**Background**

Homes with a mid-sized television need a low stand that holds the set, keeps players and consoles within sight of their remote controls, and hides games and clutter. We want a flat-pack TV cabinet: a closed, hinged or sliding-door cupboard at each end, and open storage on two levels between them. It joins a living-room range in light oak tones and natural woven cane. We plan 5,000 a year.

**Goals**

- Carry a 46-inch television: 1,040 mm wide, feet up to 300 mm deep, 20 kg.
- Each cupboard takes a box 280 mm wide, 300 mm deep and 300 mm high, and 6 kg.
- Each open space takes a device 320 mm wide, 300 mm deep and 140 mm high, and 6 kg. A plug 50 mm across must pass out at its rear.
- The doors still move freely after ten years under full load.
- The buyer assembles it with one cross-head screwdriver. A drill may be needed for the wall only.

**Constraints**

- Size: at most 1,250 mm wide and 550 mm high, and at most 460 mm from the wall to the front of the handles.
- At least 50 mm clear below the lowest edge between the feet, for a flat mop.
- Mass: at most 25 kg.
- Packed flat, with no part over 1,250 x 450 mm.
- With the stand empty, 150 N pressed down on the handle of an open door must not tip it. Fixing to a solid wall is allowed.
- A foot may catch when the loaded stand is dragged: 200 N sideways at floor level, in any direction.
- Dry, heated rooms; wiped with a damp cloth.

**Design reasoning**

## What the loads ask for

The television puts about 200 N on the top, and each of the four storage places takes about 60 N. A set on a central foot is the worst case, because its weight lands over the open bay, far from the end supports. The other hard cases are the open door, the caught foot and slow creep of the boards.

The top is 1,100 x 381 mm, which covers the set and its feet. At 15 mm thick over the 358 mm bay, 200 N in mid-span gives 200 × 358 / 4 ÷ (381 × 15² / 6) = 1.3 MPa, low for MDF. One board thickness then serves the top, bottom, uprights and shelf.

## Holding up the middle without a middle foot

Four uprights divide the case: two sides and two dividers. The sides stand close to the legs. The dividers have no foot below them, and if they sink, the top comes down on the doors.

| Choice | Options | Result |
|---|---|---|
| Support of the dividers | Extra feet below them | Lose: on an uneven floor the stand rocks on the middle feet |
| | Top, bottom and two 42 mm aprons as beams | Lose: about 6.2 mm of sag at once, and more with creep |
| | **Back panel as a deep beam** | Chosen |
| Doors | Sliding | Lose: a door for a 339 mm cupboard slides over the 358 mm bay and hides the players |
| | **Hinged, inset** | Chosen |
| Cane | Stretched over an open frame | Loses: the weave alone takes every push |
| | **Glued to a thin panel** | Chosen |
| Board | Paper-faced chipboard with edge band | Loses: tapered legs and a round-cornered window are awkward to band |
| | **MDF, lacquered all over** | Chosen |

The apron figure is P·a²(3L − 4a)/(6EI), with P = 240 N at each divider (half the set, half the loads on the shelf and on the floors either side, and about 50 N of the stand's own weight), a = 323.5 mm, L = 1,020 mm, E = 3 GPa and I = 0.40 million mm⁴. The gap over the doors is only 3.5 mm.

The back is 3 mm thick but 349 mm deep. Even through its two cable holes it has I = 8.3 million mm⁴, about 21 times that of the other boards together. Eight screws hang the dividers on it and three tie it to the shelf. Its ends stand in the bottom's groove, over the rear legs. Top and bottom are dowelled to all four uprights, so the dividers can't tilt forward.

The back has 1 mm of height to spare in its grooves. It must rest on the lower groove's floor before it is screwed, or the bay can sink up to 1 mm before the back bears. Its holes are centred on its own middle, and the pilots in dividers and shelf lie 0.5 mm below the middle of those boards. The back therefore fits either way up once it has dropped on its seat.

## Room inside

Each cupboard is 339 mm wide, 340 mm high and 361 mm deep, or 346 mm behind the door and 342 mm behind the knob screw's head. The hinge arms reach 28 mm in from the side, which leaves 311 mm. The door stop leaves 333 mm of height below it. The shelf splits the bay into two spaces of 358 x 361 x 162.5 mm, each with a 58 mm cable hole.

## Doors that swing inside the frame

Each door is 332 x 334 x 15 mm, with 3.5 mm gaps at the sides and top and 2.5 mm below. Stiles are 40 mm wide and rails 43 mm. Cane and panel are glued together and sit 4.5 mm deep in a groove round the window, so the cane's cut edge is covered.

Bought concealed hinges with a 26 mm cup hang the doors. A 35 mm cup, even 3 mm from the stile's edge, would leave 2 mm of wood and cut into the 5 mm groove. The hinge opens to 95 degrees. The door's front corner turns 11.1 mm from the pin, which stands 11.8 mm off the side, so it passes with about 0.7 mm to spare. Before release the bought hinge's pin must be checked against that clearance.

## Feet and tipping

Each long apron is glued and dowelled between two legs as a flat frame. Cams draw the two frames to the end aprons, and screws hold the bottom to the legs and long aprons. The aprons end 59 mm above the floor.

An open door's handle is 313 mm in front of the front glides' edge. The empty stand weighs about 196 N. With both doors open this acts about 150 mm behind that edge, so the stand tips at about 196 × 150 / 313 = 94 N. That is below 150 N, so a strap ties the top's rear edge to a wall plug 80 mm lower. It then holds (150 × 313 − 196 × 150) / 362 = 48 N. Its wall screw is reached through the upper cable hole.

## Pieces and how they are made

At 5,000 a year, sheet work on a CNC router needs no moulds, and shared drill sizes keep tool changes few.

| Pieces | Material | Process | What it asks of the shape |
|---|---|---|---|
| Top, bottom, sides, dividers, shelf | 15 mm MDF, oak-print lacquer | Sawn, routed, edge-bored | One thickness; blind bores, except the bottom's screw holes |
| Back | 3 mm MDF, lacquered | Sawn, holes routed | Through holes only |
| Aprons | 15 mm MDF, lacquered | Sawn, bored | Plain strips |
| Legs | 25 mm MDF, lacquered | Sawn, taper routed, bored | Flat faces at the aprons |
| Stiles, rails | 15 mm MDF, lacquered | Routed, slot-cut, bored, glued | One groove height all round |
| Door panels | 3 mm MDF, painted dark | Sawn, corners routed | 0.5 mm of room in the groove |
| Knobs | Beech | Turned, drilled, lacquered | Round, with a flat foot |

Bought parts are the cane webbing, hinges, 16 cams with bolts, 48 dowels, 49 screws, glides, door stops, strap and wall plug.

## Building it upside down

1. The factory glues the doors and the two leg frames, and presses in the glides.
2. The buyer locks the shelf between the dividers, stands them and the sides on the upturned top, and turns the cams.
3. The back slides into its grooves, unscrewed.
4. The base is joined, screwed to the bottom and lowered on the case. Eight screws go into the uprights.
5. The stand is turned on its feet, so the back drops on its seat. It is then tipped on its front, where the bay can't sag, and the 11 back screws go in.
6. Doors, strap and wall plug follow.

## Check against the brief

| Target | Verdict |
|---|---|
| 46-inch set, 20 kg | Size met, 1,100 x 381 mm; top at about 1.3 MPa; whole stand to be tested |
| Cupboard box, 280 x 300 x 300 mm | Met: 311 x 342 x 333 mm at the tightest places |
| Device, 320 x 300 x 140 mm | Met: 358 x 361 x 162.5 mm |
| 6 kg in each place | To be tested; the shelf bends about 0.2 mm |
| Plug, 50 mm | Met with the stand pulled out and its strap undone: 58 mm; at the wall only 30 mm is left behind the back, so cords go out before the strap is fixed |
| Doors free after ten years | To be tested |
| One screwdriver | Met: every joint needs only the cross-head, and the hinges are bought with cross-head adjusting screws, as slotted ones would take a flat blade to set the door gaps |
| 1,250 mm wide, 550 mm high, 460 mm from the wall | Met: 1,100, 471 and 416 mm |
| 50 mm below | Met: 59 mm |
| 25 kg | Met: 0.027 m³ of MDF at 700 to 750 kg/m³, plus 0.6 kg of fittings, is 19.5 to 21 kg |
| Packed parts, 1,250 x 450 mm | Met: the largest is 1,100 x 381 mm |
| 150 N on an open door | Strap needed, at about 48 N; hinges and strap to be tested |
| 200 N at a foot | To be tested |
| Oak and cane look | Met |
| Damp cloth | All board faces and edges are sealed; to be tested |
| 5,000 a year | Processes suit it; not costed |

The weakest point is the door gap. With loads 10 to 20% above the brief's, I estimate that the dividers' front edges sink 2.4 of its 3.5 mm after creep. That comes of having no middle foot, leaves 1.1 mm for errors in hinge setting and uneven boards, and relies on the buyer driving every back screw. The question stays open until a creep test under full load bears the estimate out; if the doors touch, the back must be thicker or the top gap larger. The rails' thin horns at the window corners are fragile until glued; a trial batch must show that they survive routing and handling, or their 1 mm ends must be thickened. Lacquering every board takes more finishing than faced board would. The leg screws' heads show on the cupboard floors.

design.py (build123d, millimetres) builds the pieces and their assembly, and ends with product, the parts list, where each made piece names the folder of its shop programs. Its other words: bodies: what moves as one, the first standing still; joins: how the copies of a body hold; joints: a tree, each at 0 in the pose drawn; holds_by: the pair that keeps a setting, or hand, or load; stops: copies that meet at the end of a range; order: each copy with the way it comes from, and how far; show: about six seconds of the product at work; carries: the load of its use; yearly: how many are made in a year; spec: the ratings, loads, sizes and flows of such a product.

FILE: design.py
"""Flat-pack TV stand: two cupboards with inset rattan doors, and an open centre bay with a shelf."""
from collections import namedtuple

from build123d import *


# Case
WIDTH, DEPTH = 1100, 381
T = 15
INNER_H, INNER_D = 340, 361
BAY = 358  # open bay between the dividers
REVEAL = 2  # top and bottom stand proud of the uprights
CABLE_D, CABLE_PITCH = 58, 160
CAM_PITCH, GRID = 240, 32  # two cams a joint, each with a dowel one grid step away

# The back is the beam that carries the centre bay: the dividers hang on it by screws, and its ends stand in the bottom's groove,
# over the rear legs. Top and bottom, dowelled to all four uprights, keep the dividers from tilting, so that the back carries their front edges too
BACK_T = 3
GROOVE_W, GROOVE_DEPTH, LAP = 3.6, 5, 4.5  # a thin panel reaches LAP into its grooves
BACK_SCREWS_X, BACK_SCREWS_Z = (-100, 0, 100), (-96, -32, 32, 96)  # into the rear edges of shelf and dividers
SIDE_SCREWS_Y = (-96, 144)  # the rear one ties the side to the bottom where the back bears

# Base: two legs and a long apron come glued as a flat frame, cams draw the frames to the end aprons,
# and the bottom is screwed to each leg and long apron
LEG_W, LEG_T, LEG_H = 50, 25, 98
FOOT_W, TAPER_H = 30, 46
LEG_INSET = 15
LEG_SCREW_X = 12  # outward of the leg's middle
APRON_H = 42
LONG_APRON_DOWELS = (10, 32)  # below the apron's top edge
END_APRON_DOWEL, END_APRON_BOLT = 10, 28  # below the apron's top edge
GLIDE_D, GLIDE_H = 18, 3

# Anti-tip strap: it hangs from the top's rear edge, and its wall screw is driven through the upper cable hole
STRAP_W, STRAP_T, STRAP_PITCH, STRAP_HOLE, WALL_GAP = 13, 1.5, 80, 4.5, 15
STRAP_Z = 1  # above the middle of the top, clear of its groove
PLUG_D, PLUG_L = 6, 35

# Doors
SIDE_GAP, TOP_GAP, FLOOR_GAP = 3.5, 3.5, 2.5  # the dividers' front edges sink 0.8 under the rated load, 2.4 after creep
STILE_W, RAIL_W = 40, 43
WINDOW_R, HORN_H = 25, 18  # the rails' horns round the window and end in a 1 mm land
LIP = 5  # wood in front of the rattan
PANEL_T, PANEL_GROOVE_W = 3, 4.2  # the rattan is glued all over a dark panel, and both lie in a groove round the window
RAIL_DOWELS = (10, 27)  # from the door's top or bottom edge
MESH_PITCH, MESH_HOLE, MESH_COUNT, RATTAN_T = 5.3, 2.4, 48, 1
KNOB_D, KNOB_H, KNOB_RIM_H, KNOB_RIM_R = 27, 22, 2.5, 2.5
KNOB_FOOT_D, KNOB_FOOT_H, KNOB_WAIST_D, KNOB_WAIST_R = 20, 2.5, 12, 4
HINGE_PITCH = 192
STOP_D, STOP_H, STOP_SEAT, STOP_INSET = 20, 7, 5, 60  # door stop under the top, lapping the door by 3.5 mm
LEFT_OPEN, RIGHT_OPEN, FULL_OPEN = 57, 53, 95

# Concealed inset hinge: standard 26 mm cup, plate on the System 32 grid, 37 mm behind the door.
# Its spring shuts the door against the stop, and its links end the opening; they are drawn as one pin
CUP_D, CUP_PLAY, CUP_DEPTH, CUP_EDGE = 26, 0.4, 10.5, 9
FLANGE_L, FLANGE_T, CUP_SCREW_PITCH, CUP_SCREW_OFFSET = 50, 1.2, 38, 5
PLATE_BACK, PLATE_T, ARM_H, HINGE_HOLE = 37, 5, 7, 4.2
PIVOT_DEPTH, PIVOT_OUT, LINK_T = 7.6, 11.8, 2.9

# Standard 15 mm cam fitting with its bolt, turned to where it begins to pull; 6 x 30 dowel; screws
CAM_D, CAM_PLAY, CAM_H, CAM_REACH, CAM_LOCK = 15, 0.3, 11.5, 30, 90
DOWEL_D, DOWEL_L = 6, 30
LEG_SCREW_D, SCREW_D, SMALL_SCREW_D = 5, 4, 3.5
GLIDE_STEM_D = 5.1  # drawn plain; the ribs' crests, 5.4, bite into the board

Bore = namedtuple("Bore", "name d depth countersink", defaults=[0])
CAM_BORE = Bore("cam", CAM_D, 12)
BOLT_BORE = Bore("cam bolt thread", 5, 12)
SHANK_BORE = Bore("cam bolt shank", 8, CAM_REACH - 4)
FACE_DOWEL = Bore("dowel", DOWEL_D, 11)
EDGE_DOWEL = Bore("edge dowel", DOWEL_D, 20)
FRAME_DOWEL = Bore("glued dowel", DOWEL_D, 16)
RAIL_DOWEL = Bore("rail dowel", DOWEL_D, 16)
SCREW_BORE = Bore("bottom screw", 4.5, T, 2 * SCREW_D)
APRON_BORE = SCREW_BORE._replace(name="apron screw")
SCREW_PILOT = Bore("screw pilot", 2.8, 27)
LEG_BORE = Bore("leg screw", 5.5, T, 2 * LEG_SCREW_D)
LEG_PILOT = Bore("leg screw pilot", 3.8, 37)
BACK_BORE = Bore("back screw", 4, BACK_T, 2 * SMALL_SCREW_D)
BACK_PILOT = Bore("back screw pilot", 2.5, 24)
STRAP_PILOT = Bore("strap screw pilot", 3.1, 31)
CUP_BORE = Bore("hinge cup", CUP_D, CUP_DEPTH + 1)
CUP_PILOT = Bore("cup screw pilot", 2.5, 12)
PLATE_PILOT = Bore("plate screw pilot", 2.5, 12)
STOP_PILOT = Bore("door stop pilot", 2.5, 12)
KNOB_BORE = Bore("knob screw", 4.5, T)
KNOB_PILOT = Bore("knob screw pilot", 2.8, 18)
GLIDE_BORE = Bore("glide", 5, 11)

# Derived sizes
BASE_Z = GLIDE_H + LEG_H
MID_Z = BASE_Z + T + INNER_H / 2
HEIGHT = BASE_Z + INNER_H + 2 * T
SIDE_D = DEPTH - 2 * REVEAL
FRONT = -SIDE_D / 2
MID_Y = FRONT + INNER_D / 2
BACK_Y = FRONT + INNER_D + BACK_T / 2
SIDE_X, DIVIDER_X = (WIDTH - T) / 2 - REVEAL, (BAY + T) / 2
UPRIGHT_X = (-SIDE_X, -DIVIDER_X, DIVIDER_X, SIDE_X)
BACK_W, BACK_H = 2 * SIDE_X - T + 2 * LAP, INNER_H + 2 * LAP
BACK_Z = LAP - GROOVE_DEPTH  # the back's middle as it stands on the lower groove's floor; its holes are centred on this, so it fits either way up
GROOVE_RUN = 2 * SIDE_X - T + 2 * GROOVE_DEPTH
LEG_X, LEG_Y = (WIDTH - LEG_W) / 2 - LEG_INSET, (DEPTH - LEG_T) / 2 - LEG_INSET
LONG_APRON_L, END_APRON_L = 2 * LEG_X - LEG_W, 2 * LEG_Y - LEG_T
DOOR_W, DOOR_H = SIDE_X - DIVIDER_X - T - 2 * SIDE_GAP, INNER_H - TOP_GAP - FLOOR_GAP
DOOR_Z = (FLOOR_GAP - TOP_GAP) / 2
WINDOW_W, WINDOW_H = DOOR_W - 2 * STILE_W, DOOR_H - 2 * RAIL_W
PANEL_Y = LIP + PANEL_GROOVE_W - PANEL_T - T / 2  # the door panel's front face
CUP_SCREW_SEAT = SMALL_SCREW_D / 2
CUP_X = STILE_W / 2 + SIDE_GAP - CUP_EDGE - CUP_D / 2

X, Y, Z = Vector(1, 0, 0), Vector(0, 1, 0), Vector(0, 0, 1)


def pair(pitch, middle=0):
    return middle - pitch / 2, middle + pitch / 2


def holes(bore, face, points):
    """Bores in the face that looks along `face`."""
    return [(bore, Plane(point, z_dir=face)) for point in points]


def cam_holes(face, edge, points):
    """A shank bore at each point of the edge, and the cam's bore that it runs into."""
    seats = [Plane(Vector(point) - edge * CAM_REACH + face * T / 2, x_dir=edge, z_dir=face) for point in points]
    return [(CAM_BORE, seat) for seat in seats] + holes(SHANK_BORE, edge, points)


def drill(pattern):
    for bore, seat in pattern:
        with Locations(seat):
            if bore.countersink:
                CounterSinkHole(bore.d / 2, bore.countersink / 2, bore.depth, counter_sink_angle=90)
            else:
                Hole(bore.d / 2, bore.depth)


# Drilling patterns
def rows(xs, pitch, z, middle=MID_Y):
    return [(x, y, z) for x in xs for y in pair(pitch, middle)]


DOWEL_PITCH = CAM_PITCH - 2 * GRID
TOP_HOLES = (
    holes(BOLT_BORE, -Z, rows(UPRIGHT_X, CAM_PITCH, -T / 2))
    + holes(FACE_DOWEL, -Z, rows(UPRIGHT_X, DOWEL_PITCH, -T / 2))
    + holes(STOP_PILOT, -Z, [(x, FRONT + T + STOP_D / 2, -T / 2) for x in pair(BAY + 2 * (T + STOP_INSET))])
    + holes(STRAP_PILOT, Y, [(0, DEPTH / 2, STRAP_Z)]))
BOTTOM_HOLES = (
    holes(FACE_DOWEL, Z, rows(UPRIGHT_X, CAM_PITCH, T / 2))
    + holes(SCREW_BORE, -Z, rows(pair(2 * DIVIDER_X), DOWEL_PITCH, -T / 2))
    + holes(SCREW_BORE, -Z, [(x, y, -T / 2) for x in pair(2 * SIDE_X) for y in SIDE_SCREWS_Y])
    + holes(APRON_BORE, Z, rows(pair(2 * DIVIDER_X), 2 * LEG_Y, T / 2, 0))  # the dividers cover these heads
    + holes(LEG_BORE, Z, rows(pair(2 * (LEG_X + LEG_SCREW_X)), 2 * LEG_Y, T / 2, 0)))


def upright_holes(face, middle, screws):
    return (cam_holes(face, Z, rows([0], CAM_PITCH, INNER_H / 2, middle))
            + holes(EDGE_DOWEL, Z, rows([0], DOWEL_PITCH, INNER_H / 2, middle))
            + holes(EDGE_DOWEL, -Z, rows([0], CAM_PITCH, -INNER_H / 2, middle))
            + holes(SCREW_PILOT, -Z, [(0, y, -INNER_H / 2) for y in screws]))


def side_holes(inward):
    plates = [(inward * T / 2, FRONT + T + PLATE_BACK, z) for hinge in pair(HINGE_PITCH, DOOR_Z) for z in pair(GRID, hinge)]
    return upright_holes(X * inward, MID_Y, SIDE_SCREWS_Y) + holes(PLATE_PILOT, X * inward, plates)


def divider_holes(inward):
    return (upright_holes(-X * inward, 0, pair(DOWEL_PITCH))
            + holes(BOLT_BORE, X * inward, rows([inward * T / 2], CAM_PITCH, 0, 0))
            + holes(FACE_DOWEL, X * inward, rows([inward * T / 2], DOWEL_PITCH, 0, 0))
            + holes(BACK_PILOT, Y, [(0, INNER_D / 2, BACK_Z + z) for z in BACK_SCREWS_Z]))


def shelf_end(way):
    x = [way * BAY / 2]
    return cam_holes(-Z, X * way, rows(x, CAM_PITCH, 0, 0)) + holes(EDGE_DOWEL, X * way, rows(x, DOWEL_PITCH, 0, 0))


def long_apron_end(way):
    return (holes(RAIL_DOWEL, X * way, [(way * LONG_APRON_L / 2, 0, -z) for z in LONG_APRON_DOWELS])
            + holes(SCREW_PILOT, Z, [(way * DIVIDER_X, 0, 0)]))


def end_apron_end(way):
    x = way * END_APRON_L / 2
    return cam_holes(Y, X * way, [(x, 0, -END_APRON_BOLT)]) + holes(EDGE_DOWEL, X * way, [(x, 0, -END_APRON_DOWEL)])


def leg_holes(inward):
    return (holes(LEG_PILOT, Z, [(-inward * LEG_SCREW_X, 0, 0)])
            + holes(GLIDE_BORE, -Z, [(inward * (FOOT_W - LEG_W) / 2, 0, -LEG_H)])
            + holes(FRAME_DOWEL, X * inward, [(inward * LEG_W / 2, 0, -z) for z in LONG_APRON_DOWELS])
            + holes(BOLT_BORE, Y, [(0, LEG_T / 2, -END_APRON_BOLT)])
            + holes(FACE_DOWEL, Y, [(0, LEG_T / 2, -END_APRON_DOWEL)]))


LEFT_SIDE_HOLES, RIGHT_SIDE_HOLES = side_holes(1), side_holes(-1)
LEFT_DIVIDER_HOLES, RIGHT_DIVIDER_HOLES = divider_holes(1), divider_holes(-1)
SHELF_HOLES = shelf_end(-1) + shelf_end(1) + holes(BACK_PILOT, Y, [(x, INNER_D / 2, BACK_Z) for x in BACK_SCREWS_X])
BACK_HOLES = (holes(BACK_BORE, Y, [(x, BACK_T / 2, 0) for x in BACK_SCREWS_X])
              + holes(BACK_BORE, Y, [(x, BACK_T / 2, z) for x in pair(2 * DIVIDER_X) for z in BACK_SCREWS_Z]))
LONG_APRON_HOLES = long_apron_end(-1) + long_apron_end(1)
END_APRON_HOLES = end_apron_end(-1) + end_apron_end(1)
LEFT_LEG_HOLES, RIGHT_LEG_HOLES = leg_holes(1), leg_holes(-1)
STILE_HOLES = holes(FRAME_DOWEL, -X, [(-STILE_W / 2, 0, z) for edge in RAIL_DOWELS for z in pair(DOOR_H - 2 * edge)])
HINGE_STILE_HOLES = (
    STILE_HOLES + holes(CUP_BORE, Y, [(CUP_X, T / 2, z) for z in pair(HINGE_PITCH)])
    + holes(CUP_PILOT, Y, [(CUP_X - CUP_SCREW_OFFSET, T / 2, z) for cup in pair(HINGE_PITCH) for z in pair(CUP_SCREW_PITCH, cup)]))
KNOB_STILE_HOLES = STILE_HOLES + holes(KNOB_BORE, Y, [(0, T / 2, 0)])
RAIL_HOLES = [hole for end in (-X, X) for hole in holes(RAIL_DOWEL, end, [end * WINDOW_W / 2 + Z * (RAIL_W - edge) for edge in RAIL_DOWELS])]
KNOB_HOLES = holes(KNOB_PILOT, -Z, [(0, 0, 0)])


# Made pieces
def make_deck(pattern, grooved_face):
    with BuildPart() as deck:
        Box(WIDTH, DEPTH, T)
        with BuildSketch(Plane.XY.offset(grooved_face * T / 2)):
            with Locations((0, BACK_Y)):
                SlotCenterToCenter(GROOVE_RUN, GROOVE_W)
        extrude(amount=-grooved_face * GROOVE_DEPTH, mode=Mode.SUBTRACT)
        drill(pattern)
    return deck.part


def make_top():
    return make_deck(TOP_HOLES, -1)


def make_bottom():
    return make_deck(BOTTOM_HOLES, 1)


def make_side(pattern, inward):
    with BuildPart() as side:
        Box(T, SIDE_D, INNER_H)
        with Locations((inward * (T - GROOVE_DEPTH) / 2, BACK_Y, 0)):
            Box(GROOVE_DEPTH, GROOVE_W, INNER_H, mode=Mode.SUBTRACT)
        drill(pattern)
    return side.part


def make_left_side():
    return make_side(LEFT_SIDE_HOLES, 1)


def make_right_side():
    return make_side(RIGHT_SIDE_HOLES, -1)


def make_divider(pattern):
    with BuildPart() as divider:
        Box(T, INNER_D, INNER_H)
        drill(pattern)
    return divider.part


def make_left_divider():
    return make_divider(LEFT_DIVIDER_HOLES)


def make_right_divider():
    return make_divider(RIGHT_DIVIDER_HOLES)


def make_shelf():
    with BuildPart() as shelf:
        Box(BAY, INNER_D, T)
        drill(SHELF_HOLES)
    return shelf.part


def make_back():
    with BuildPart() as back:
        with BuildSketch(Plane.XZ):
            Rectangle(BACK_W, BACK_H)
            with GridLocations(0, CABLE_PITCH, 1, 2):
                Circle(CABLE_D / 2, mode=Mode.SUBTRACT)
        extrude(amount=BACK_T / 2, both=True)
        drill(BACK_HOLES)
    return back.part


def make_apron(length, pattern):
    with BuildPart() as apron:
        Box(length, T, APRON_H, align=(Align.CENTER, Align.CENTER, Align.MAX))
        drill(pattern)
    return apron.part


def make_long_apron():
    return make_apron(LONG_APRON_L, LONG_APRON_HOLES)


def make_end_apron():
    return make_apron(END_APRON_L, END_APRON_HOLES)


def leg_outline(inward):
    inner = inward * LEG_W / 2
    return [(-inner, 0), (inner, 0), (inner, TAPER_H - LEG_H), (inward * FOOT_W - inner, -LEG_H), (-inner, -LEG_H)]


def make_leg(pattern, inward):
    with BuildPart() as leg:
        with BuildSketch(Plane.XZ):
            with BuildLine():
                Polyline(*leg_outline(inward), close=True)
            make_face()
        extrude(amount=LEG_T / 2, both=True)
        drill(pattern)
    return leg.part


def make_left_leg():
    return make_leg(LEFT_LEG_HOLES, 1)


def make_right_leg():
    return make_leg(RIGHT_LEG_HOLES, -1)


def window(margin=0):
    with BuildSketch() as outline:
        RectangleRounded(WINDOW_W + 2 * margin, WINDOW_H + 2 * margin, WINDOW_R + margin)
    return outline.sketch


def panel_groove(x, z):
    """Cuts the groove round the window whose middle lies at x, z."""
    with BuildSketch(Plane.XZ.offset(T / 2 - LIP)) as groove:
        with Locations((x, z)):
            add(window(GROOVE_DEPTH))
    extrude(groove.sketch, amount=-PANEL_GROOVE_W, mode=Mode.SUBTRACT)


def make_stile(pattern):
    with BuildPart() as stile:
        Box(STILE_W, T, DOOR_H)
        panel_groove(-(STILE_W + WINDOW_W) / 2, 0)
        drill(pattern)
    return stile.part


def make_hinge_stile():
    return make_stile(HINGE_STILE_HOLES)


def make_knob_stile():
    return make_stile(KNOB_STILE_HOLES)


def make_rail():
    """The window's edge lies on z = 0."""
    with BuildPart() as rail:
        with BuildSketch(Plane.XZ):
            with Locations((0, (RAIL_W - HORN_H) / 2)):
                Rectangle(WINDOW_W, RAIL_W + HORN_H)
            RectangleRounded(WINDOW_W, WINDOW_H, WINDOW_R, align=(Align.CENTER, Align.MAX), mode=Mode.SUBTRACT)
        extrude(amount=T / 2, both=True)
        panel_groove(0, -WINDOW_H / 2)
        drill(RAIL_HOLES)
    return rail.part


def make_door_panel():
    with BuildPart() as panel:
        with BuildSketch(Plane.XZ):
            add(window(LAP))
        extrude(amount=-PANEL_T)
    return panel.part


def knob_outline():
    """Half section: a foot, a waist between two 45 degree flanks, a rim and a dome."""
    waist_z = KNOB_FOOT_H + (KNOB_FOOT_D - KNOB_WAIST_D) / 2
    rim_z = waist_z + (KNOB_D - KNOB_WAIST_D) / 2
    with BuildSketch() as outline:
        with BuildLine():
            flanks = Polyline((0, KNOB_H), (0, 0), (KNOB_FOOT_D / 2, 0), (KNOB_FOOT_D / 2, KNOB_FOOT_H), (KNOB_WAIST_D / 2, waist_z),
                              (KNOB_D / 2, rim_z), (KNOB_D / 2, rim_z + KNOB_RIM_H))
            TangentArc(flanks @ 0, flanks @ 1, tangent=(1, 0))
        make_face()
        fillet(outline.vertices().group_by(Axis.X)[1], KNOB_WAIST_R)
        fillet(outline.vertices().group_by(Axis.X)[-1], KNOB_RIM_R)
    return outline.sketch


def make_knob():
    with BuildPart() as knob:
        with BuildSketch(Plane.XZ):
            add(knob_outline())
        revolve(axis=Axis.Z)
        drill(KNOB_HOLES)
    return knob.part


# Bought pieces
def make_rattan():
    """Square-mesh cane webbing; the strands' over and under is left flat."""
    opening, hole = window().face(), Wire.make_rect(MESH_HOLE, MESH_HOLE)
    mesh = [hole.moved(place) for place in GridLocations(MESH_PITCH, MESH_PITCH, MESH_COUNT, MESH_COUNT - 1) if opening.is_inside(place.position)]
    return Solid.extrude(Face(window(LAP).wire(), mesh), Z * RATTAN_T)


def turned(*outline):
    with BuildSketch(Plane.XZ) as section:
        with BuildLine():
            Polyline(*outline, close=True)
        make_face()
    revolve(section.sketch, axis=Axis.Z)


def cross_recess(z, length, width, depth):
    with Locations((0, 0, z)):
        Box(length, width, 2 * depth, mode=Mode.SUBTRACT)
        Box(width, length, 2 * depth, mode=Mode.SUBTRACT)


def make_wood_screw(d, length):
    with BuildPart() as screw:
        turned((0, 0), (d, 0), (d / 2, -d / 2), (d / 2, 1.2 * d - length), (0.15, -length), (0, -length))
        cross_recess(0, d, d / 4, d / 3)
    return screw.part


def make_pan_screw():
    with BuildPart() as screw:
        turned((0, 3.2), (2.4, 3.2), (3.7, 1.9), (3.7, 0), (1.95, 0), (1.95, -29), (0.4, -32), (0, -32))
        cross_recess(3.2, 4, 1, 2)
    return screw.part


def make_wall_strap():
    """Its upper hole lies on the top's rear edge at the origin."""
    r, wall = STRAP_W / 2, WALL_GAP - STRAP_T
    run = [(0, r), (0, -r), (wall, r - STRAP_PITCH), (wall, -r - STRAP_PITCH)]
    with BuildPart() as strap:
        with BuildSketch(Plane.YZ):
            Polygon(*run, *[(y + STRAP_T, z) for y, z in reversed(run)], align=None)
        extrude(amount=r, both=True)
        fillet(strap.edges().filter_by(Axis.Y), r - 1)
        with Locations(*[Plane((0, 0, z), z_dir=Y) for z in (0, -STRAP_PITCH)]):
            Hole(STRAP_HOLE / 2)
    return strap.part


def make_wall_plug():
    with BuildPart() as plug:
        turned((1.5, 0), (1.5, -PLUG_L), (2, -PLUG_L), (PLUG_D / 2, 3 - PLUG_L), (PLUG_D / 2, 0))
    return plug.part


def make_cam():
    below = (Align.CENTER, Align.CENTER, Align.MAX)
    with BuildPart() as cam:
        Cylinder((CAM_D - CAM_PLAY) / 2, CAM_H, align=below)
        with Locations((1.1, 0, -3)):  # off-centre track that draws the bolt's head in
            Cylinder(5, CAM_H, align=below, mode=Mode.SUBTRACT)
        with BuildSketch(Plane.XZ):  # slot for the bolt's neck
            with Locations((CAM_D * 0.45, -T / 2)):
                Rectangle(CAM_D / 2, 4.6)
        revolve(axis=Axis.Z, revolution_arc=200, mode=Mode.SUBTRACT)
        with BuildSketch(Plane.YZ):  # mouth for the head, open below
            with Locations((0, -T)):
                SlotCenterToCenter(T, 7.4, rotation=90)
        extrude(amount=CAM_D, mode=Mode.SUBTRACT)
        cross_recess(0, 7.5, 1.3, 2.2)
    return cam.part


def make_cam_bolt():
    tip = CAM_REACH - 1.6
    under = tip - 2.5  # the face that the cam pulls on
    with BuildPart() as bolt:
        turned((0, -11), (2.1, -11), (3.1, -10), (3.1, 0), (3.75, 0), (3.75, 1.5), (3, 1.5), (3, under - 5), (2, under - 4),
               (2, under), (3.4, under + 0.5), (3.4, tip - 0.8), (2.6, tip), (0, tip))
        cross_recess(tip, 4, 1, 1.8)
    return bolt.part


def make_dowel():
    with BuildPart() as dowel:
        Cylinder(DOWEL_D / 2, DOWEL_L)
        chamfer(dowel.edges().filter_by(GeomType.CIRCLE), 1)
        with PolarLocations(DOWEL_D / 2, 12, 15):  # glue flutes
            Cylinder(0.4, DOWEL_L, mode=Mode.SUBTRACT)
    return dowel.part

def make_glide():
    with BuildPart() as glide:
        Cylinder(GLIDE_D / 2, GLIDE_H, align=(Align.CENTER, Align.CENTER, Align.MIN))
        fillet(glide.edges().sort_by(Axis.Z)[-1], 1)
        Cylinder(GLIDE_STEM_D / 2, 10, align=(Align.CENTER, Align.CENTER, Align.MAX))
    return glide.part


def make_door_stop():
    with BuildPart() as stop:
        Cylinder(STOP_D / 2, STOP_H, align=(Align.CENTER, Align.CENTER, Align.MIN))
        with Locations((0, 0, STOP_SEAT)):
            CounterSinkHole(HINGE_HOLE / 2, SMALL_SCREW_D, counter_sink_angle=90)
            Cylinder(SMALL_SCREW_D + 0.3, STOP_H, align=(Align.CENTER, Align.CENTER, Align.MIN), mode=Mode.SUBTRACT)
    return stop.part


def make_hinge_arm():
    """The plate seats on z = 0; the shut door's back lies on x = 0."""
    neck = PIVOT_OUT + 11
    with BuildPart() as arm:
        with BuildSketch():
            with Locations((PLATE_BACK, 0)):
                SlotOverall(GRID + 14, 14, rotation=90)
            with Locations((PLATE_BACK - 5, 0)):
                Rectangle(28, 16)
        extrude(amount=PLATE_T)
        with Locations(*[(PLATE_BACK, y, PLATE_T) for y in pair(GRID)]):
            CounterSinkHole(HINGE_HOLE / 2, 3.5, counter_sink_angle=90)
        with Locations((PLATE_BACK - 9, 0, PLATE_T + ARM_H / 2)):
            Box(34, 13, ARM_H)
        fillet(arm.edges().filter_by(Axis.X).group_by(Axis.Z)[-1], 1.5)
        with Locations((PLATE_BACK - 17, 0, PLATE_T + ARM_H), (PLATE_BACK + 3, 0, PLATE_T + ARM_H)):  # screws for gap and depth
            Cylinder(3.2, 1.6)
            Box(5, 1, 1.6, mode=Mode.SUBTRACT)
            Box(1, 5, 1.6, mode=Mode.SUBTRACT)
        with BuildSketch(Plane.XZ):  # cranked neck
            Polygon((-PIVOT_DEPTH - 2.1, neck), (3, neck), (PLATE_BACK - 25, PLATE_T + 1), (PLATE_BACK - 25, PLATE_T + ARM_H),
                    (5, neck + 5), (-PIVOT_DEPTH - 2.1, neck + 5), align=None)
            with Locations((-PIVOT_DEPTH - 2.1, PIVOT_OUT)):  # the link, which the cup's rim meets at full opening
                Rectangle(LINK_T, 12, align=Align.MIN)
            with Locations((-PIVOT_DEPTH, PIVOT_OUT)):
                Circle(1.5)
                Circle(1.03, mode=Mode.SUBTRACT)
        extrude(amount=3.2, both=True)
    return arm.part


def make_hinge_cup():
    middle = CUP_EDGE + CUP_D / 2
    with BuildPart() as cup:
        with BuildSketch(Plane.YZ):
            with Locations((0, middle)):
                Circle(CUP_D / 2 + FLANGE_T)
            with Locations((0, middle + CUP_SCREW_OFFSET)):
                SlotOverall(FLANGE_L, 13)
        extrude(amount=FLANGE_T)
        with Locations(*[Plane((CUP_SCREW_SEAT, y, middle + CUP_SCREW_OFFSET), z_dir=X) for y in pair(CUP_SCREW_PITCH)]):
            CounterSinkHole(HINGE_HOLE / 2, SMALL_SCREW_D, counter_sink_angle=90)
        with Locations(Plane((FLANGE_T, 0, middle), z_dir=X)):
            Cylinder((CUP_D - CUP_PLAY) / 2, CUP_DEPTH + FLANGE_T, align=(Align.CENTER, Align.CENTER, Align.MAX))
            Hole((CUP_D - CUP_PLAY) / 2 - 0.6, CUP_DEPTH + 0.7)
        with Locations(Plane((-PIVOT_DEPTH, 0, PIVOT_OUT), z_dir=Y)):
            Cylinder(1, 12)
    return cup.part


# Places. Both doors are alike: the left one is the right one turned over.
FLIP, TURN = Rot(0, 180, 0), Rot(0, 0, 180)
SHUT = [Pos(0, 0, MID_Z + DOOR_Z) * hand * Pos((SIDE_X + DIVIDER_X) / 2, FRONT + T / 2, 0) for hand in (FLIP, Pos())]
PIVOT = Pos(DOOR_W / 2 + SIDE_GAP - PIVOT_OUT, T / 2 - PIVOT_DEPTH, 0)
DOORS = [shut * PIVOT * Rot(0, 0, angle) * PIVOT.inverse() for shut, angle in zip(SHUT, (LEFT_OPEN, RIGHT_OPEN))]
HINGES = [Plane((DOOR_W / 2 + SIDE_GAP, T / 2, z), x_dir=Y, z_dir=-X).location for z in pair(HINGE_PITCH)]
STILE_X = (DOOR_W - STILE_W) / 2
STRAP = Pos(0, DEPTH / 2, HEIGHT - T / 2 + STRAP_Z)
PLUG = STRAP * Pos(0, WALL_GAP, -STRAP_PITCH) * Rot(90, 0, 0)
FRAMES = [Pos(0, 0, BASE_Z) * turn for turn in (Pos(), TURN)]  # the base's halves are alike
DRILLED = {  # piece: its drilling pattern, and the place of each copy
    "Bottom": (BOTTOM_HOLES, [Pos(0, 0, BASE_Z + T / 2)]),
    "Top": (TOP_HOLES, [Pos(0, 0, HEIGHT - T / 2)]),
    "Left side": (LEFT_SIDE_HOLES, [Pos(-SIDE_X, 0, MID_Z)]),
    "Right side": (RIGHT_SIDE_HOLES, [Pos(SIDE_X, 0, MID_Z)]),
    "Left divider": (LEFT_DIVIDER_HOLES, [Pos(-DIVIDER_X, MID_Y, MID_Z)]),
    "Right divider": (RIGHT_DIVIDER_HOLES, [Pos(DIVIDER_X, MID_Y, MID_Z)]),
    "Shelf": (SHELF_HOLES, [Pos(0, MID_Y, MID_Z)]),
    "Back": (BACK_HOLES, [Pos(0, BACK_Y, MID_Z + BACK_Z)]),
    "Long apron": (LONG_APRON_HOLES, [frame * Pos(0, -LEG_Y, 0) for frame in FRAMES]),
    "End apron": (END_APRON_HOLES, [frame * Pos(LEG_X, 0, 0) * Rot(0, 0, 90) for frame in FRAMES]),
    "Left leg": (LEFT_LEG_HOLES, [frame * Pos(-LEG_X, -LEG_Y, 0) for frame in FRAMES]),
    "Right leg": (RIGHT_LEG_HOLES, [frame * Pos(LEG_X, -LEG_Y, 0) for frame in FRAMES]),
    "Hinge stile": (HINGE_STILE_HOLES, [door * Pos(STILE_X, 0, 0) for door in DOORS]),
    "Knob stile": (KNOB_STILE_HOLES, [door * FLIP * Pos(STILE_X, 0, 0) for door in DOORS]),
    "Rail": (RAIL_HOLES, [door * flip * Pos(0, 0, WINDOW_H / 2) for door in DOORS for flip in (Pos(), FLIP)]),
    "Knob": (KNOB_HOLES, [door * Pos(-STILE_X, -T / 2, 0) * Rot(90, 0, 0) for door in DOORS]),
}
Fitting = namedtuple("Fitting", "name host place")


def seats(bore, lift=0):
    """Host and place of a fitting in each bore of this kind, `lift` out of it."""
    return [(f"{piece}-{n}", place * seat.location * Pos(0, 0, lift)) for piece, (pattern, places) in DRILLED.items()
            for n, place in enumerate(places, 1) for kind, seat in pattern if kind == bore]


def fittings(name, places):
    return [Fitting(f"{name}-{n}", host, place) for n, (host, place) in enumerate(places, 1)]


CAMS = fittings("Cam", seats(CAM_BORE))
BOLTS = fittings("Cam bolt", seats(BOLT_BORE))
DOWEL_SHIFT = EDGE_DOWEL.depth - DOWEL_L / 2
DOWELS = fittings("Dowel", seats(FACE_DOWEL, DOWEL_SHIFT) + seats(FRAME_DOWEL))
GLUED_DOWELS = DOWELS[len(seats(FACE_DOWEL)):]
BOTTOM_SCREWS = fittings("Bottom screw", seats(SCREW_BORE))
APRON_SCREWS = fittings("Apron screw", seats(APRON_BORE))
LEG_SCREWS = fittings("Leg screw", seats(LEG_BORE))
STRAP_SCREWS = fittings("Strap screw", seats(STRAP_PILOT, STRAP_T) + [("Wall plug-1", PLUG * Pos(0, 0, STRAP_T))])
BACK_SCREWS = fittings("Back screw", seats(BACK_BORE))
PLATE_SCREWS = fittings("Plate screw", seats(PLATE_PILOT, PLATE_T))
CUP_SCREWS = fittings("Cup screw", seats(CUP_PILOT, CUP_SCREW_SEAT))
KNOB_SCREWS = fittings("Knob screw", seats(KNOB_BORE))
STOPS = fittings("Door stop", seats(STOP_PILOT))
STOP_SCREWS = fittings("Stop screw", seats(STOP_PILOT, STOP_SEAT))
GLIDES = fittings("Glide", seats(GLIDE_BORE))


def copies(piece, places):
    return [place * piece for place in places]


def fitted(piece, group):
    return [fitting.place * piece for fitting in group]


if __name__ == "__main__":
    assembly = Compound(children=[
        *copies(make_bottom(), DRILLED["Bottom"][1]),  # Bottom
        *copies(make_top(), DRILLED["Top"][1]),  # Top
        *copies(make_left_side(), DRILLED["Left side"][1]),  # Left side
        *copies(make_right_side(), DRILLED["Right side"][1]),  # Right side
        *copies(make_left_divider(), DRILLED["Left divider"][1]),  # Left divider
        *copies(make_right_divider(), DRILLED["Right divider"][1]),  # Right divider
        *copies(make_shelf(), DRILLED["Shelf"][1]),  # Shelf
        *copies(make_back(), DRILLED["Back"][1]),  # Back
        *copies(make_long_apron(), DRILLED["Long apron"][1]),  # Long apron
        *copies(make_end_apron(), DRILLED["End apron"][1]),  # End apron
        *copies(make_left_leg(), DRILLED["Left leg"][1]),  # Left leg
        *copies(make_right_leg(), DRILLED["Right leg"][1]),  # Right leg
        *copies(make_hinge_stile(), DRILLED["Hinge stile"][1]),  # Hinge stile
        *copies(make_knob_stile(), DRILLED["Knob stile"][1]),  # Knob stile
        *copies(make_rail(), DRILLED["Rail"][1]),  # Rail
        *copies(make_knob(), DRILLED["Knob"][1]),  # Knob
        *copies(make_door_panel(), [door * Pos(0, PANEL_Y, 0) for door in DOORS]),  # Door panel
        *copies(make_rattan(), [door * Pos(0, PANEL_Y, 0) * Rot(90, 0, 0) for door in DOORS]),  # Rattan
        *copies(make_hinge_arm(), [shut * hinge for shut in SHUT for hinge in HINGES]),  # Hinge arm
        *copies(make_hinge_cup(), [door * hinge for door in DOORS for hinge in HINGES]),  # Hinge cup
        *fitted(make_cam().rotate(Axis.Z, -CAM_LOCK), CAMS),  # Cam
        *fitted(make_cam_bolt(), BOLTS),  # Cam bolt
        *fitted(make_dowel(), DOWELS),  # Dowel
        *fitted(make_wood_screw(SCREW_D, 40), BOTTOM_SCREWS),  # Bottom screw
        *fitted(make_wood_screw(SCREW_D, 40), APRON_SCREWS),  # Apron screw
        *fitted(make_wood_screw(LEG_SCREW_D, 50), LEG_SCREWS),  # Leg screw
        *fitted(make_wood_screw(SMALL_SCREW_D, 25), BACK_SCREWS),  # Back screw
        *fitted(make_wood_screw(SMALL_SCREW_D, 16), PLATE_SCREWS),  # Plate screw
        *fitted(make_wood_screw(SMALL_SCREW_D, 12), CUP_SCREWS),  # Cup screw
        *fitted(make_pan_screw(), KNOB_SCREWS),  # Knob screw
        *fitted(make_glide(), GLIDES),  # Glide
        *fitted(make_door_stop(), STOPS),  # Door stop
        *fitted(make_wood_screw(SMALL_SCREW_D, 16), STOP_SCREWS),  # Stop screw
        STRAP * make_wall_strap(),  # Wall strap-1
        PLUG * make_wall_plug(),  # Wall plug-1
        *fitted(make_pan_screw(), STRAP_SCREWS),  # Strap screw
    ])


def xyz(vector):
    return [round(v, 4) for v in vector]


def way(place, direction=Z):
    return xyz((place * Pos(direction)).position - place.position)


def put(name, direction, travel=40):
    return {"put": [name] if isinstance(name, str) else name, "from": list(direction), "travel": travel}


def drive(group, *hosts):
    """Steps that put in the hosts' fittings, one step for each direction."""
    steps = {}
    for fitting in group:
        if fitting.host in hosts:
            steps.setdefault(tuple(way(fitting.place)), []).append(fitting.name)
    return [put(names, direction, 45) for direction, names in steps.items()]


def prepared(host):
    """A piece with its fittings, made ready aside."""
    return {"group": host, "steps": [{"put": [host]}, *drive(BOLTS + DOWELS + GLIDES + STOPS, host), *drive(STOP_SCREWS, host)]}


def mate(fitting, bores):
    """The piece on the other side of a fitting's joint."""
    return min(bores, key=lambda bore: (bore[1].position - fitting.place.position).length)[0]


def lock(*hosts):
    """Steps that drop in and turn the cams which catch the hosts' bolts."""
    bolts = seats(BOLT_BORE, CAM_REACH)
    return [{**put(cam.name, way(cam.place), 15), "turn": {"at": xyz(cam.place.position), "axis": way(cam.place), "angle": CAM_LOCK}}
            for cam in CAMS if mate(cam, bolts) in hosts]


def attach(host, direction):
    return [prepared(host), put("@" + host, direction)]


def of_door(piece, n, count):
    return [f"{piece}-{(n - 1) * count + k + 1}" for k in range(count)]


def frame_steps(n):
    along = way(FRAMES[n - 1], X)
    return [*prepared(f"Left leg-{n}")["steps"], put(f"Long apron-{n}", along), *attach(f"Right leg-{n}", along)]


def door_copies(n):
    wood = [f"Hinge stile-{n}", f"Knob stile-{n}", f"Knob-{n}", *of_door("Rail", n, 2), f"Door panel-{n}"]
    held = [f.name for f in DOWELS + CUP_SCREWS + KNOB_SCREWS if f.host in wood]
    return [*wood, f"Rattan-{n}", *of_door("Hinge cup", n, 2), *held]


def door_steps(n):
    door = DOORS[n - 1]
    steps = [
        {"put": [f"Door panel-{n}"]}, put(f"Rattan-{n}", way(door, -Y)),
        *[put(rail, way(door, side)) for rail, side in zip(of_door("Rail", n, 2), (Z, -Z))],
        *attach(f"Hinge stile-{n}", way(door, X)), *attach(f"Knob stile-{n}", way(door, -X)),
        put(f"Knob-{n}", way(door, -Y)), *drive(KNOB_SCREWS, f"Knob stile-{n}"),
        *[put(list(hinge), way(door, Y)) for hinge in zip(of_door("Hinge cup", n, 2), of_door("Hinge arm", n, 2))],
        *drive(CUP_SCREWS, f"Hinge stile-{n}")]
    inward = Vector(way(SHUT[n - 1], -X))
    return [{"group": f"door {n}", "steps": steps},
            {"put": [f"@door {n}"], "path": [xyz(inward * 10), xyz(-Y * 120)]},
            {"put": of_door("Plate screw", n, 4), "path": [xyz(inward * WINDOW_W), xyz(-Y * DEPTH)]}]


def glued_joins():
    """Doors and leg frames: each dowel to both its pieces, and these to each other; the rattan to its panel, and that in its groove."""
    glued = []
    for dowel in GLUED_DOWELS:
        rail = mate(dowel, seats(RAIL_DOWEL))
        glued += [(dowel.name, dowel.host), (dowel.name, rail), (dowel.host, rail)]
    for n in (1, 2):
        glued += [(f"Door panel-{n}", piece) for piece in (f"Rattan-{n}", f"Hinge stile-{n}", f"Knob stile-{n}", *of_door("Rail", n, 2))]
    return [[*two, "glue"] for two in dict.fromkeys(glued)]


def made(names, material, finish):
    return {name: {"folder": name.lower().replace(" ", "_"), "material": material, "finish": finish} for name in names}


HINGE = {"bought": "mini concealed hinge, 26 mm cup, short arm, inset, self-closing, 95 deg, cross-head adjusting screws", "material": "mild steel", "finish": "blackened steel"}
BOARDS = [piece for piece in DRILLED if piece != "Knob"]

product = {
    "name": "TV stand with rattan doors",
    "yearly": 5000,
    "pieces": {
        **made(BOARDS, "MDF", "oak"),
        **made(["Door panel"], "MDF", "#5a3c26 paint"),
        **made(["Knob"], "beech", "beech"),
        "Rattan": {"bought": "rattan cane webbing, square mesh 5.3 mm, cut from the roll", "material": "rattan", "finish": "bamboo", "grams": 25},
        "Hinge arm": {**HINGE, "grams": 40},
        "Hinge cup": {**HINGE, "grams": 11},
        "Cam": {"bought": "cabinet cam fitting 15 x 11.5, board 15, zinc", "material": "zinc", "finish": "zinc", "grams": 7},
        "Cam bolt": {"bought": "cam connector bolt 30, wood thread, 5 mm hole, for 15 mm cam", "material": "zinc steel", "finish": "zinc steel", "grams": 7.8,
                     "threads": [{"male": True, "d": 6.2, "pitch": -2.2, "from": [0, 0, 0], "to": [0, 0, -11]}]},
        "Dowel": {"bought": "wood dowel 6 x 30, beech, fluted", "material": "beech", "finish": "beech", "grams": 0.56},
        "Bottom screw": {"bought": "WOOD 4x40"},
        "Apron screw": {"bought": "WOOD 4x40"},
        "Leg screw": {"bought": "WOOD 5x50", "finish": "blackened steel"},
        "Back screw": {"bought": "WOOD 3.5x25"},
        "Plate screw": {"bought": "WOOD 3.5x16"},
        "Cup screw": {"bought": "WOOD 3.5x12"},
        "Knob screw": {"bought": "TAPPING 3.9x32"},
        "Glide": {"bought": "push-in furniture glide 18 x 3, ribbed stem 10 long, for a 5 mm hole", "material": "HDPE", "finish": "black plastic", "grams": 0.8},
        "Door stop": {"bought": "screw-on plastic door stop 20 x 7", "material": "PP", "finish": "#c4a078 plastic", "grams": 2},
        "Stop screw": {"bought": "WOOD 3.5x16"},
        "Wall strap": {"bought": "anti-tip furniture strap 13 x 1.5, holes 80 apart, nylon", "material": "PA6", "finish": "black plastic", "grams": 2},
        "Wall plug": {"bought": "wall plug 6 x 35, nylon", "material": "PA6", "finish": "grey plastic", "grams": 0.8},
        "Strap screw": {"bought": "TAPPING 3.9x32"},
    },
    "bodies": {"case": ["Bottom-1"], "left door": door_copies(1), "right door": door_copies(2)},
    "joins": glued_joins() + [[glide.name, glide.host, "press"] for glide in GLIDES],
    # Each door hangs on two linked hinges: their friction holds it ajar, their springs hold it shut
    "joints": [
        {"name": name, "type": "hinge", "on": "case", "moves": name, "at": xyz((shut * PIVOT).position), "axis": way(shut),
         "range": [-angle, FULL_OPEN - angle], "holds_by": [f"Hinge arm-{hinge}", f"Hinge cup-{hinge}"]}
        for name, shut, angle, hinge in zip(("left door", "right door"), SHUT, (LEFT_OPEN, RIGHT_OPEN), (1, 3))],
    "stops": [{"joint": "left door", "at": -LEFT_OPEN, "between": ["Rail-2", "Door stop-1"]},
              {"joint": "right door", "at": -RIGHT_OPEN, "between": ["Rail-3", "Door stop-2"]},
              {"joint": "left door", "at": FULL_OPEN - LEFT_OPEN, "between": ["Hinge cup-1", "Hinge arm-1"]},
              {"joint": "right door", "at": FULL_OPEN - RIGHT_OPEN, "between": ["Hinge cup-3", "Hinge arm-3"]}],
    # The case is built upside down on its top, so that the bottom's screws are driven from above. It is then stood on its feet,
    # so that the back drops on the lower groove's floor, and tipped on its front for the back's screws, where the bay can't sag; it stands again for the doors
    "order": [
        *prepared("Top-1")["steps"],
        {"group": "centre bay", "steps": [
            *prepared("Left divider-1")["steps"], put("Shelf-1", X), *attach("Right divider-1", X), *lock("Left divider-1", "Right divider-1")]},
        put("@centre bay", -Z), put(["Left side-1", "Right side-1"], -Z), *lock("Top-1"),
        put("Back-1", -Z, BACK_H),
        {"group": "base", "steps": [
            *frame_steps(1), put(["End apron-1", "End apron-2"], Y), {"group": "rear frame", "steps": frame_steps(2)}, put("@rear frame", Y),
            *lock("Left leg-1", "Right leg-1", "Left leg-2", "Right leg-2"), *attach("Bottom-1", Z), *drive(LEG_SCREWS + APRON_SCREWS, "Bottom-1")]},
        put("@base", -Z), *drive(BOTTOM_SCREWS, "Bottom-1"),
        *drive(BACK_SCREWS, "Back-1"),
        *door_steps(1), *door_steps(2),
        put("Wall strap-1", Y), *drive(STRAP_SCREWS, "Top-1"), put("Wall plug-1", Y), *drive(STRAP_SCREWS, "Wall plug-1")],
    "show": [
        {"move": {"left door": -LEFT_OPEN, "right door": -RIGHT_OPEN}, "seconds": 1.5},
        {"move": {"left door": FULL_OPEN - LEFT_OPEN}, "seconds": 1.5},
        {"move": {"right door": FULL_OPEN - RIGHT_OPEN}, "seconds": 1.5},
        {"move": {"left door": 0, "right door": 0}, "seconds": 1.5}],
    "carries": [{"on": ["Top-1"], "newtons": 223}, {"on": ["Shelf-1"], "newtons": 70}],
    "spec": {"grams": 19700, "size": [WIDTH, None, 470]},
}
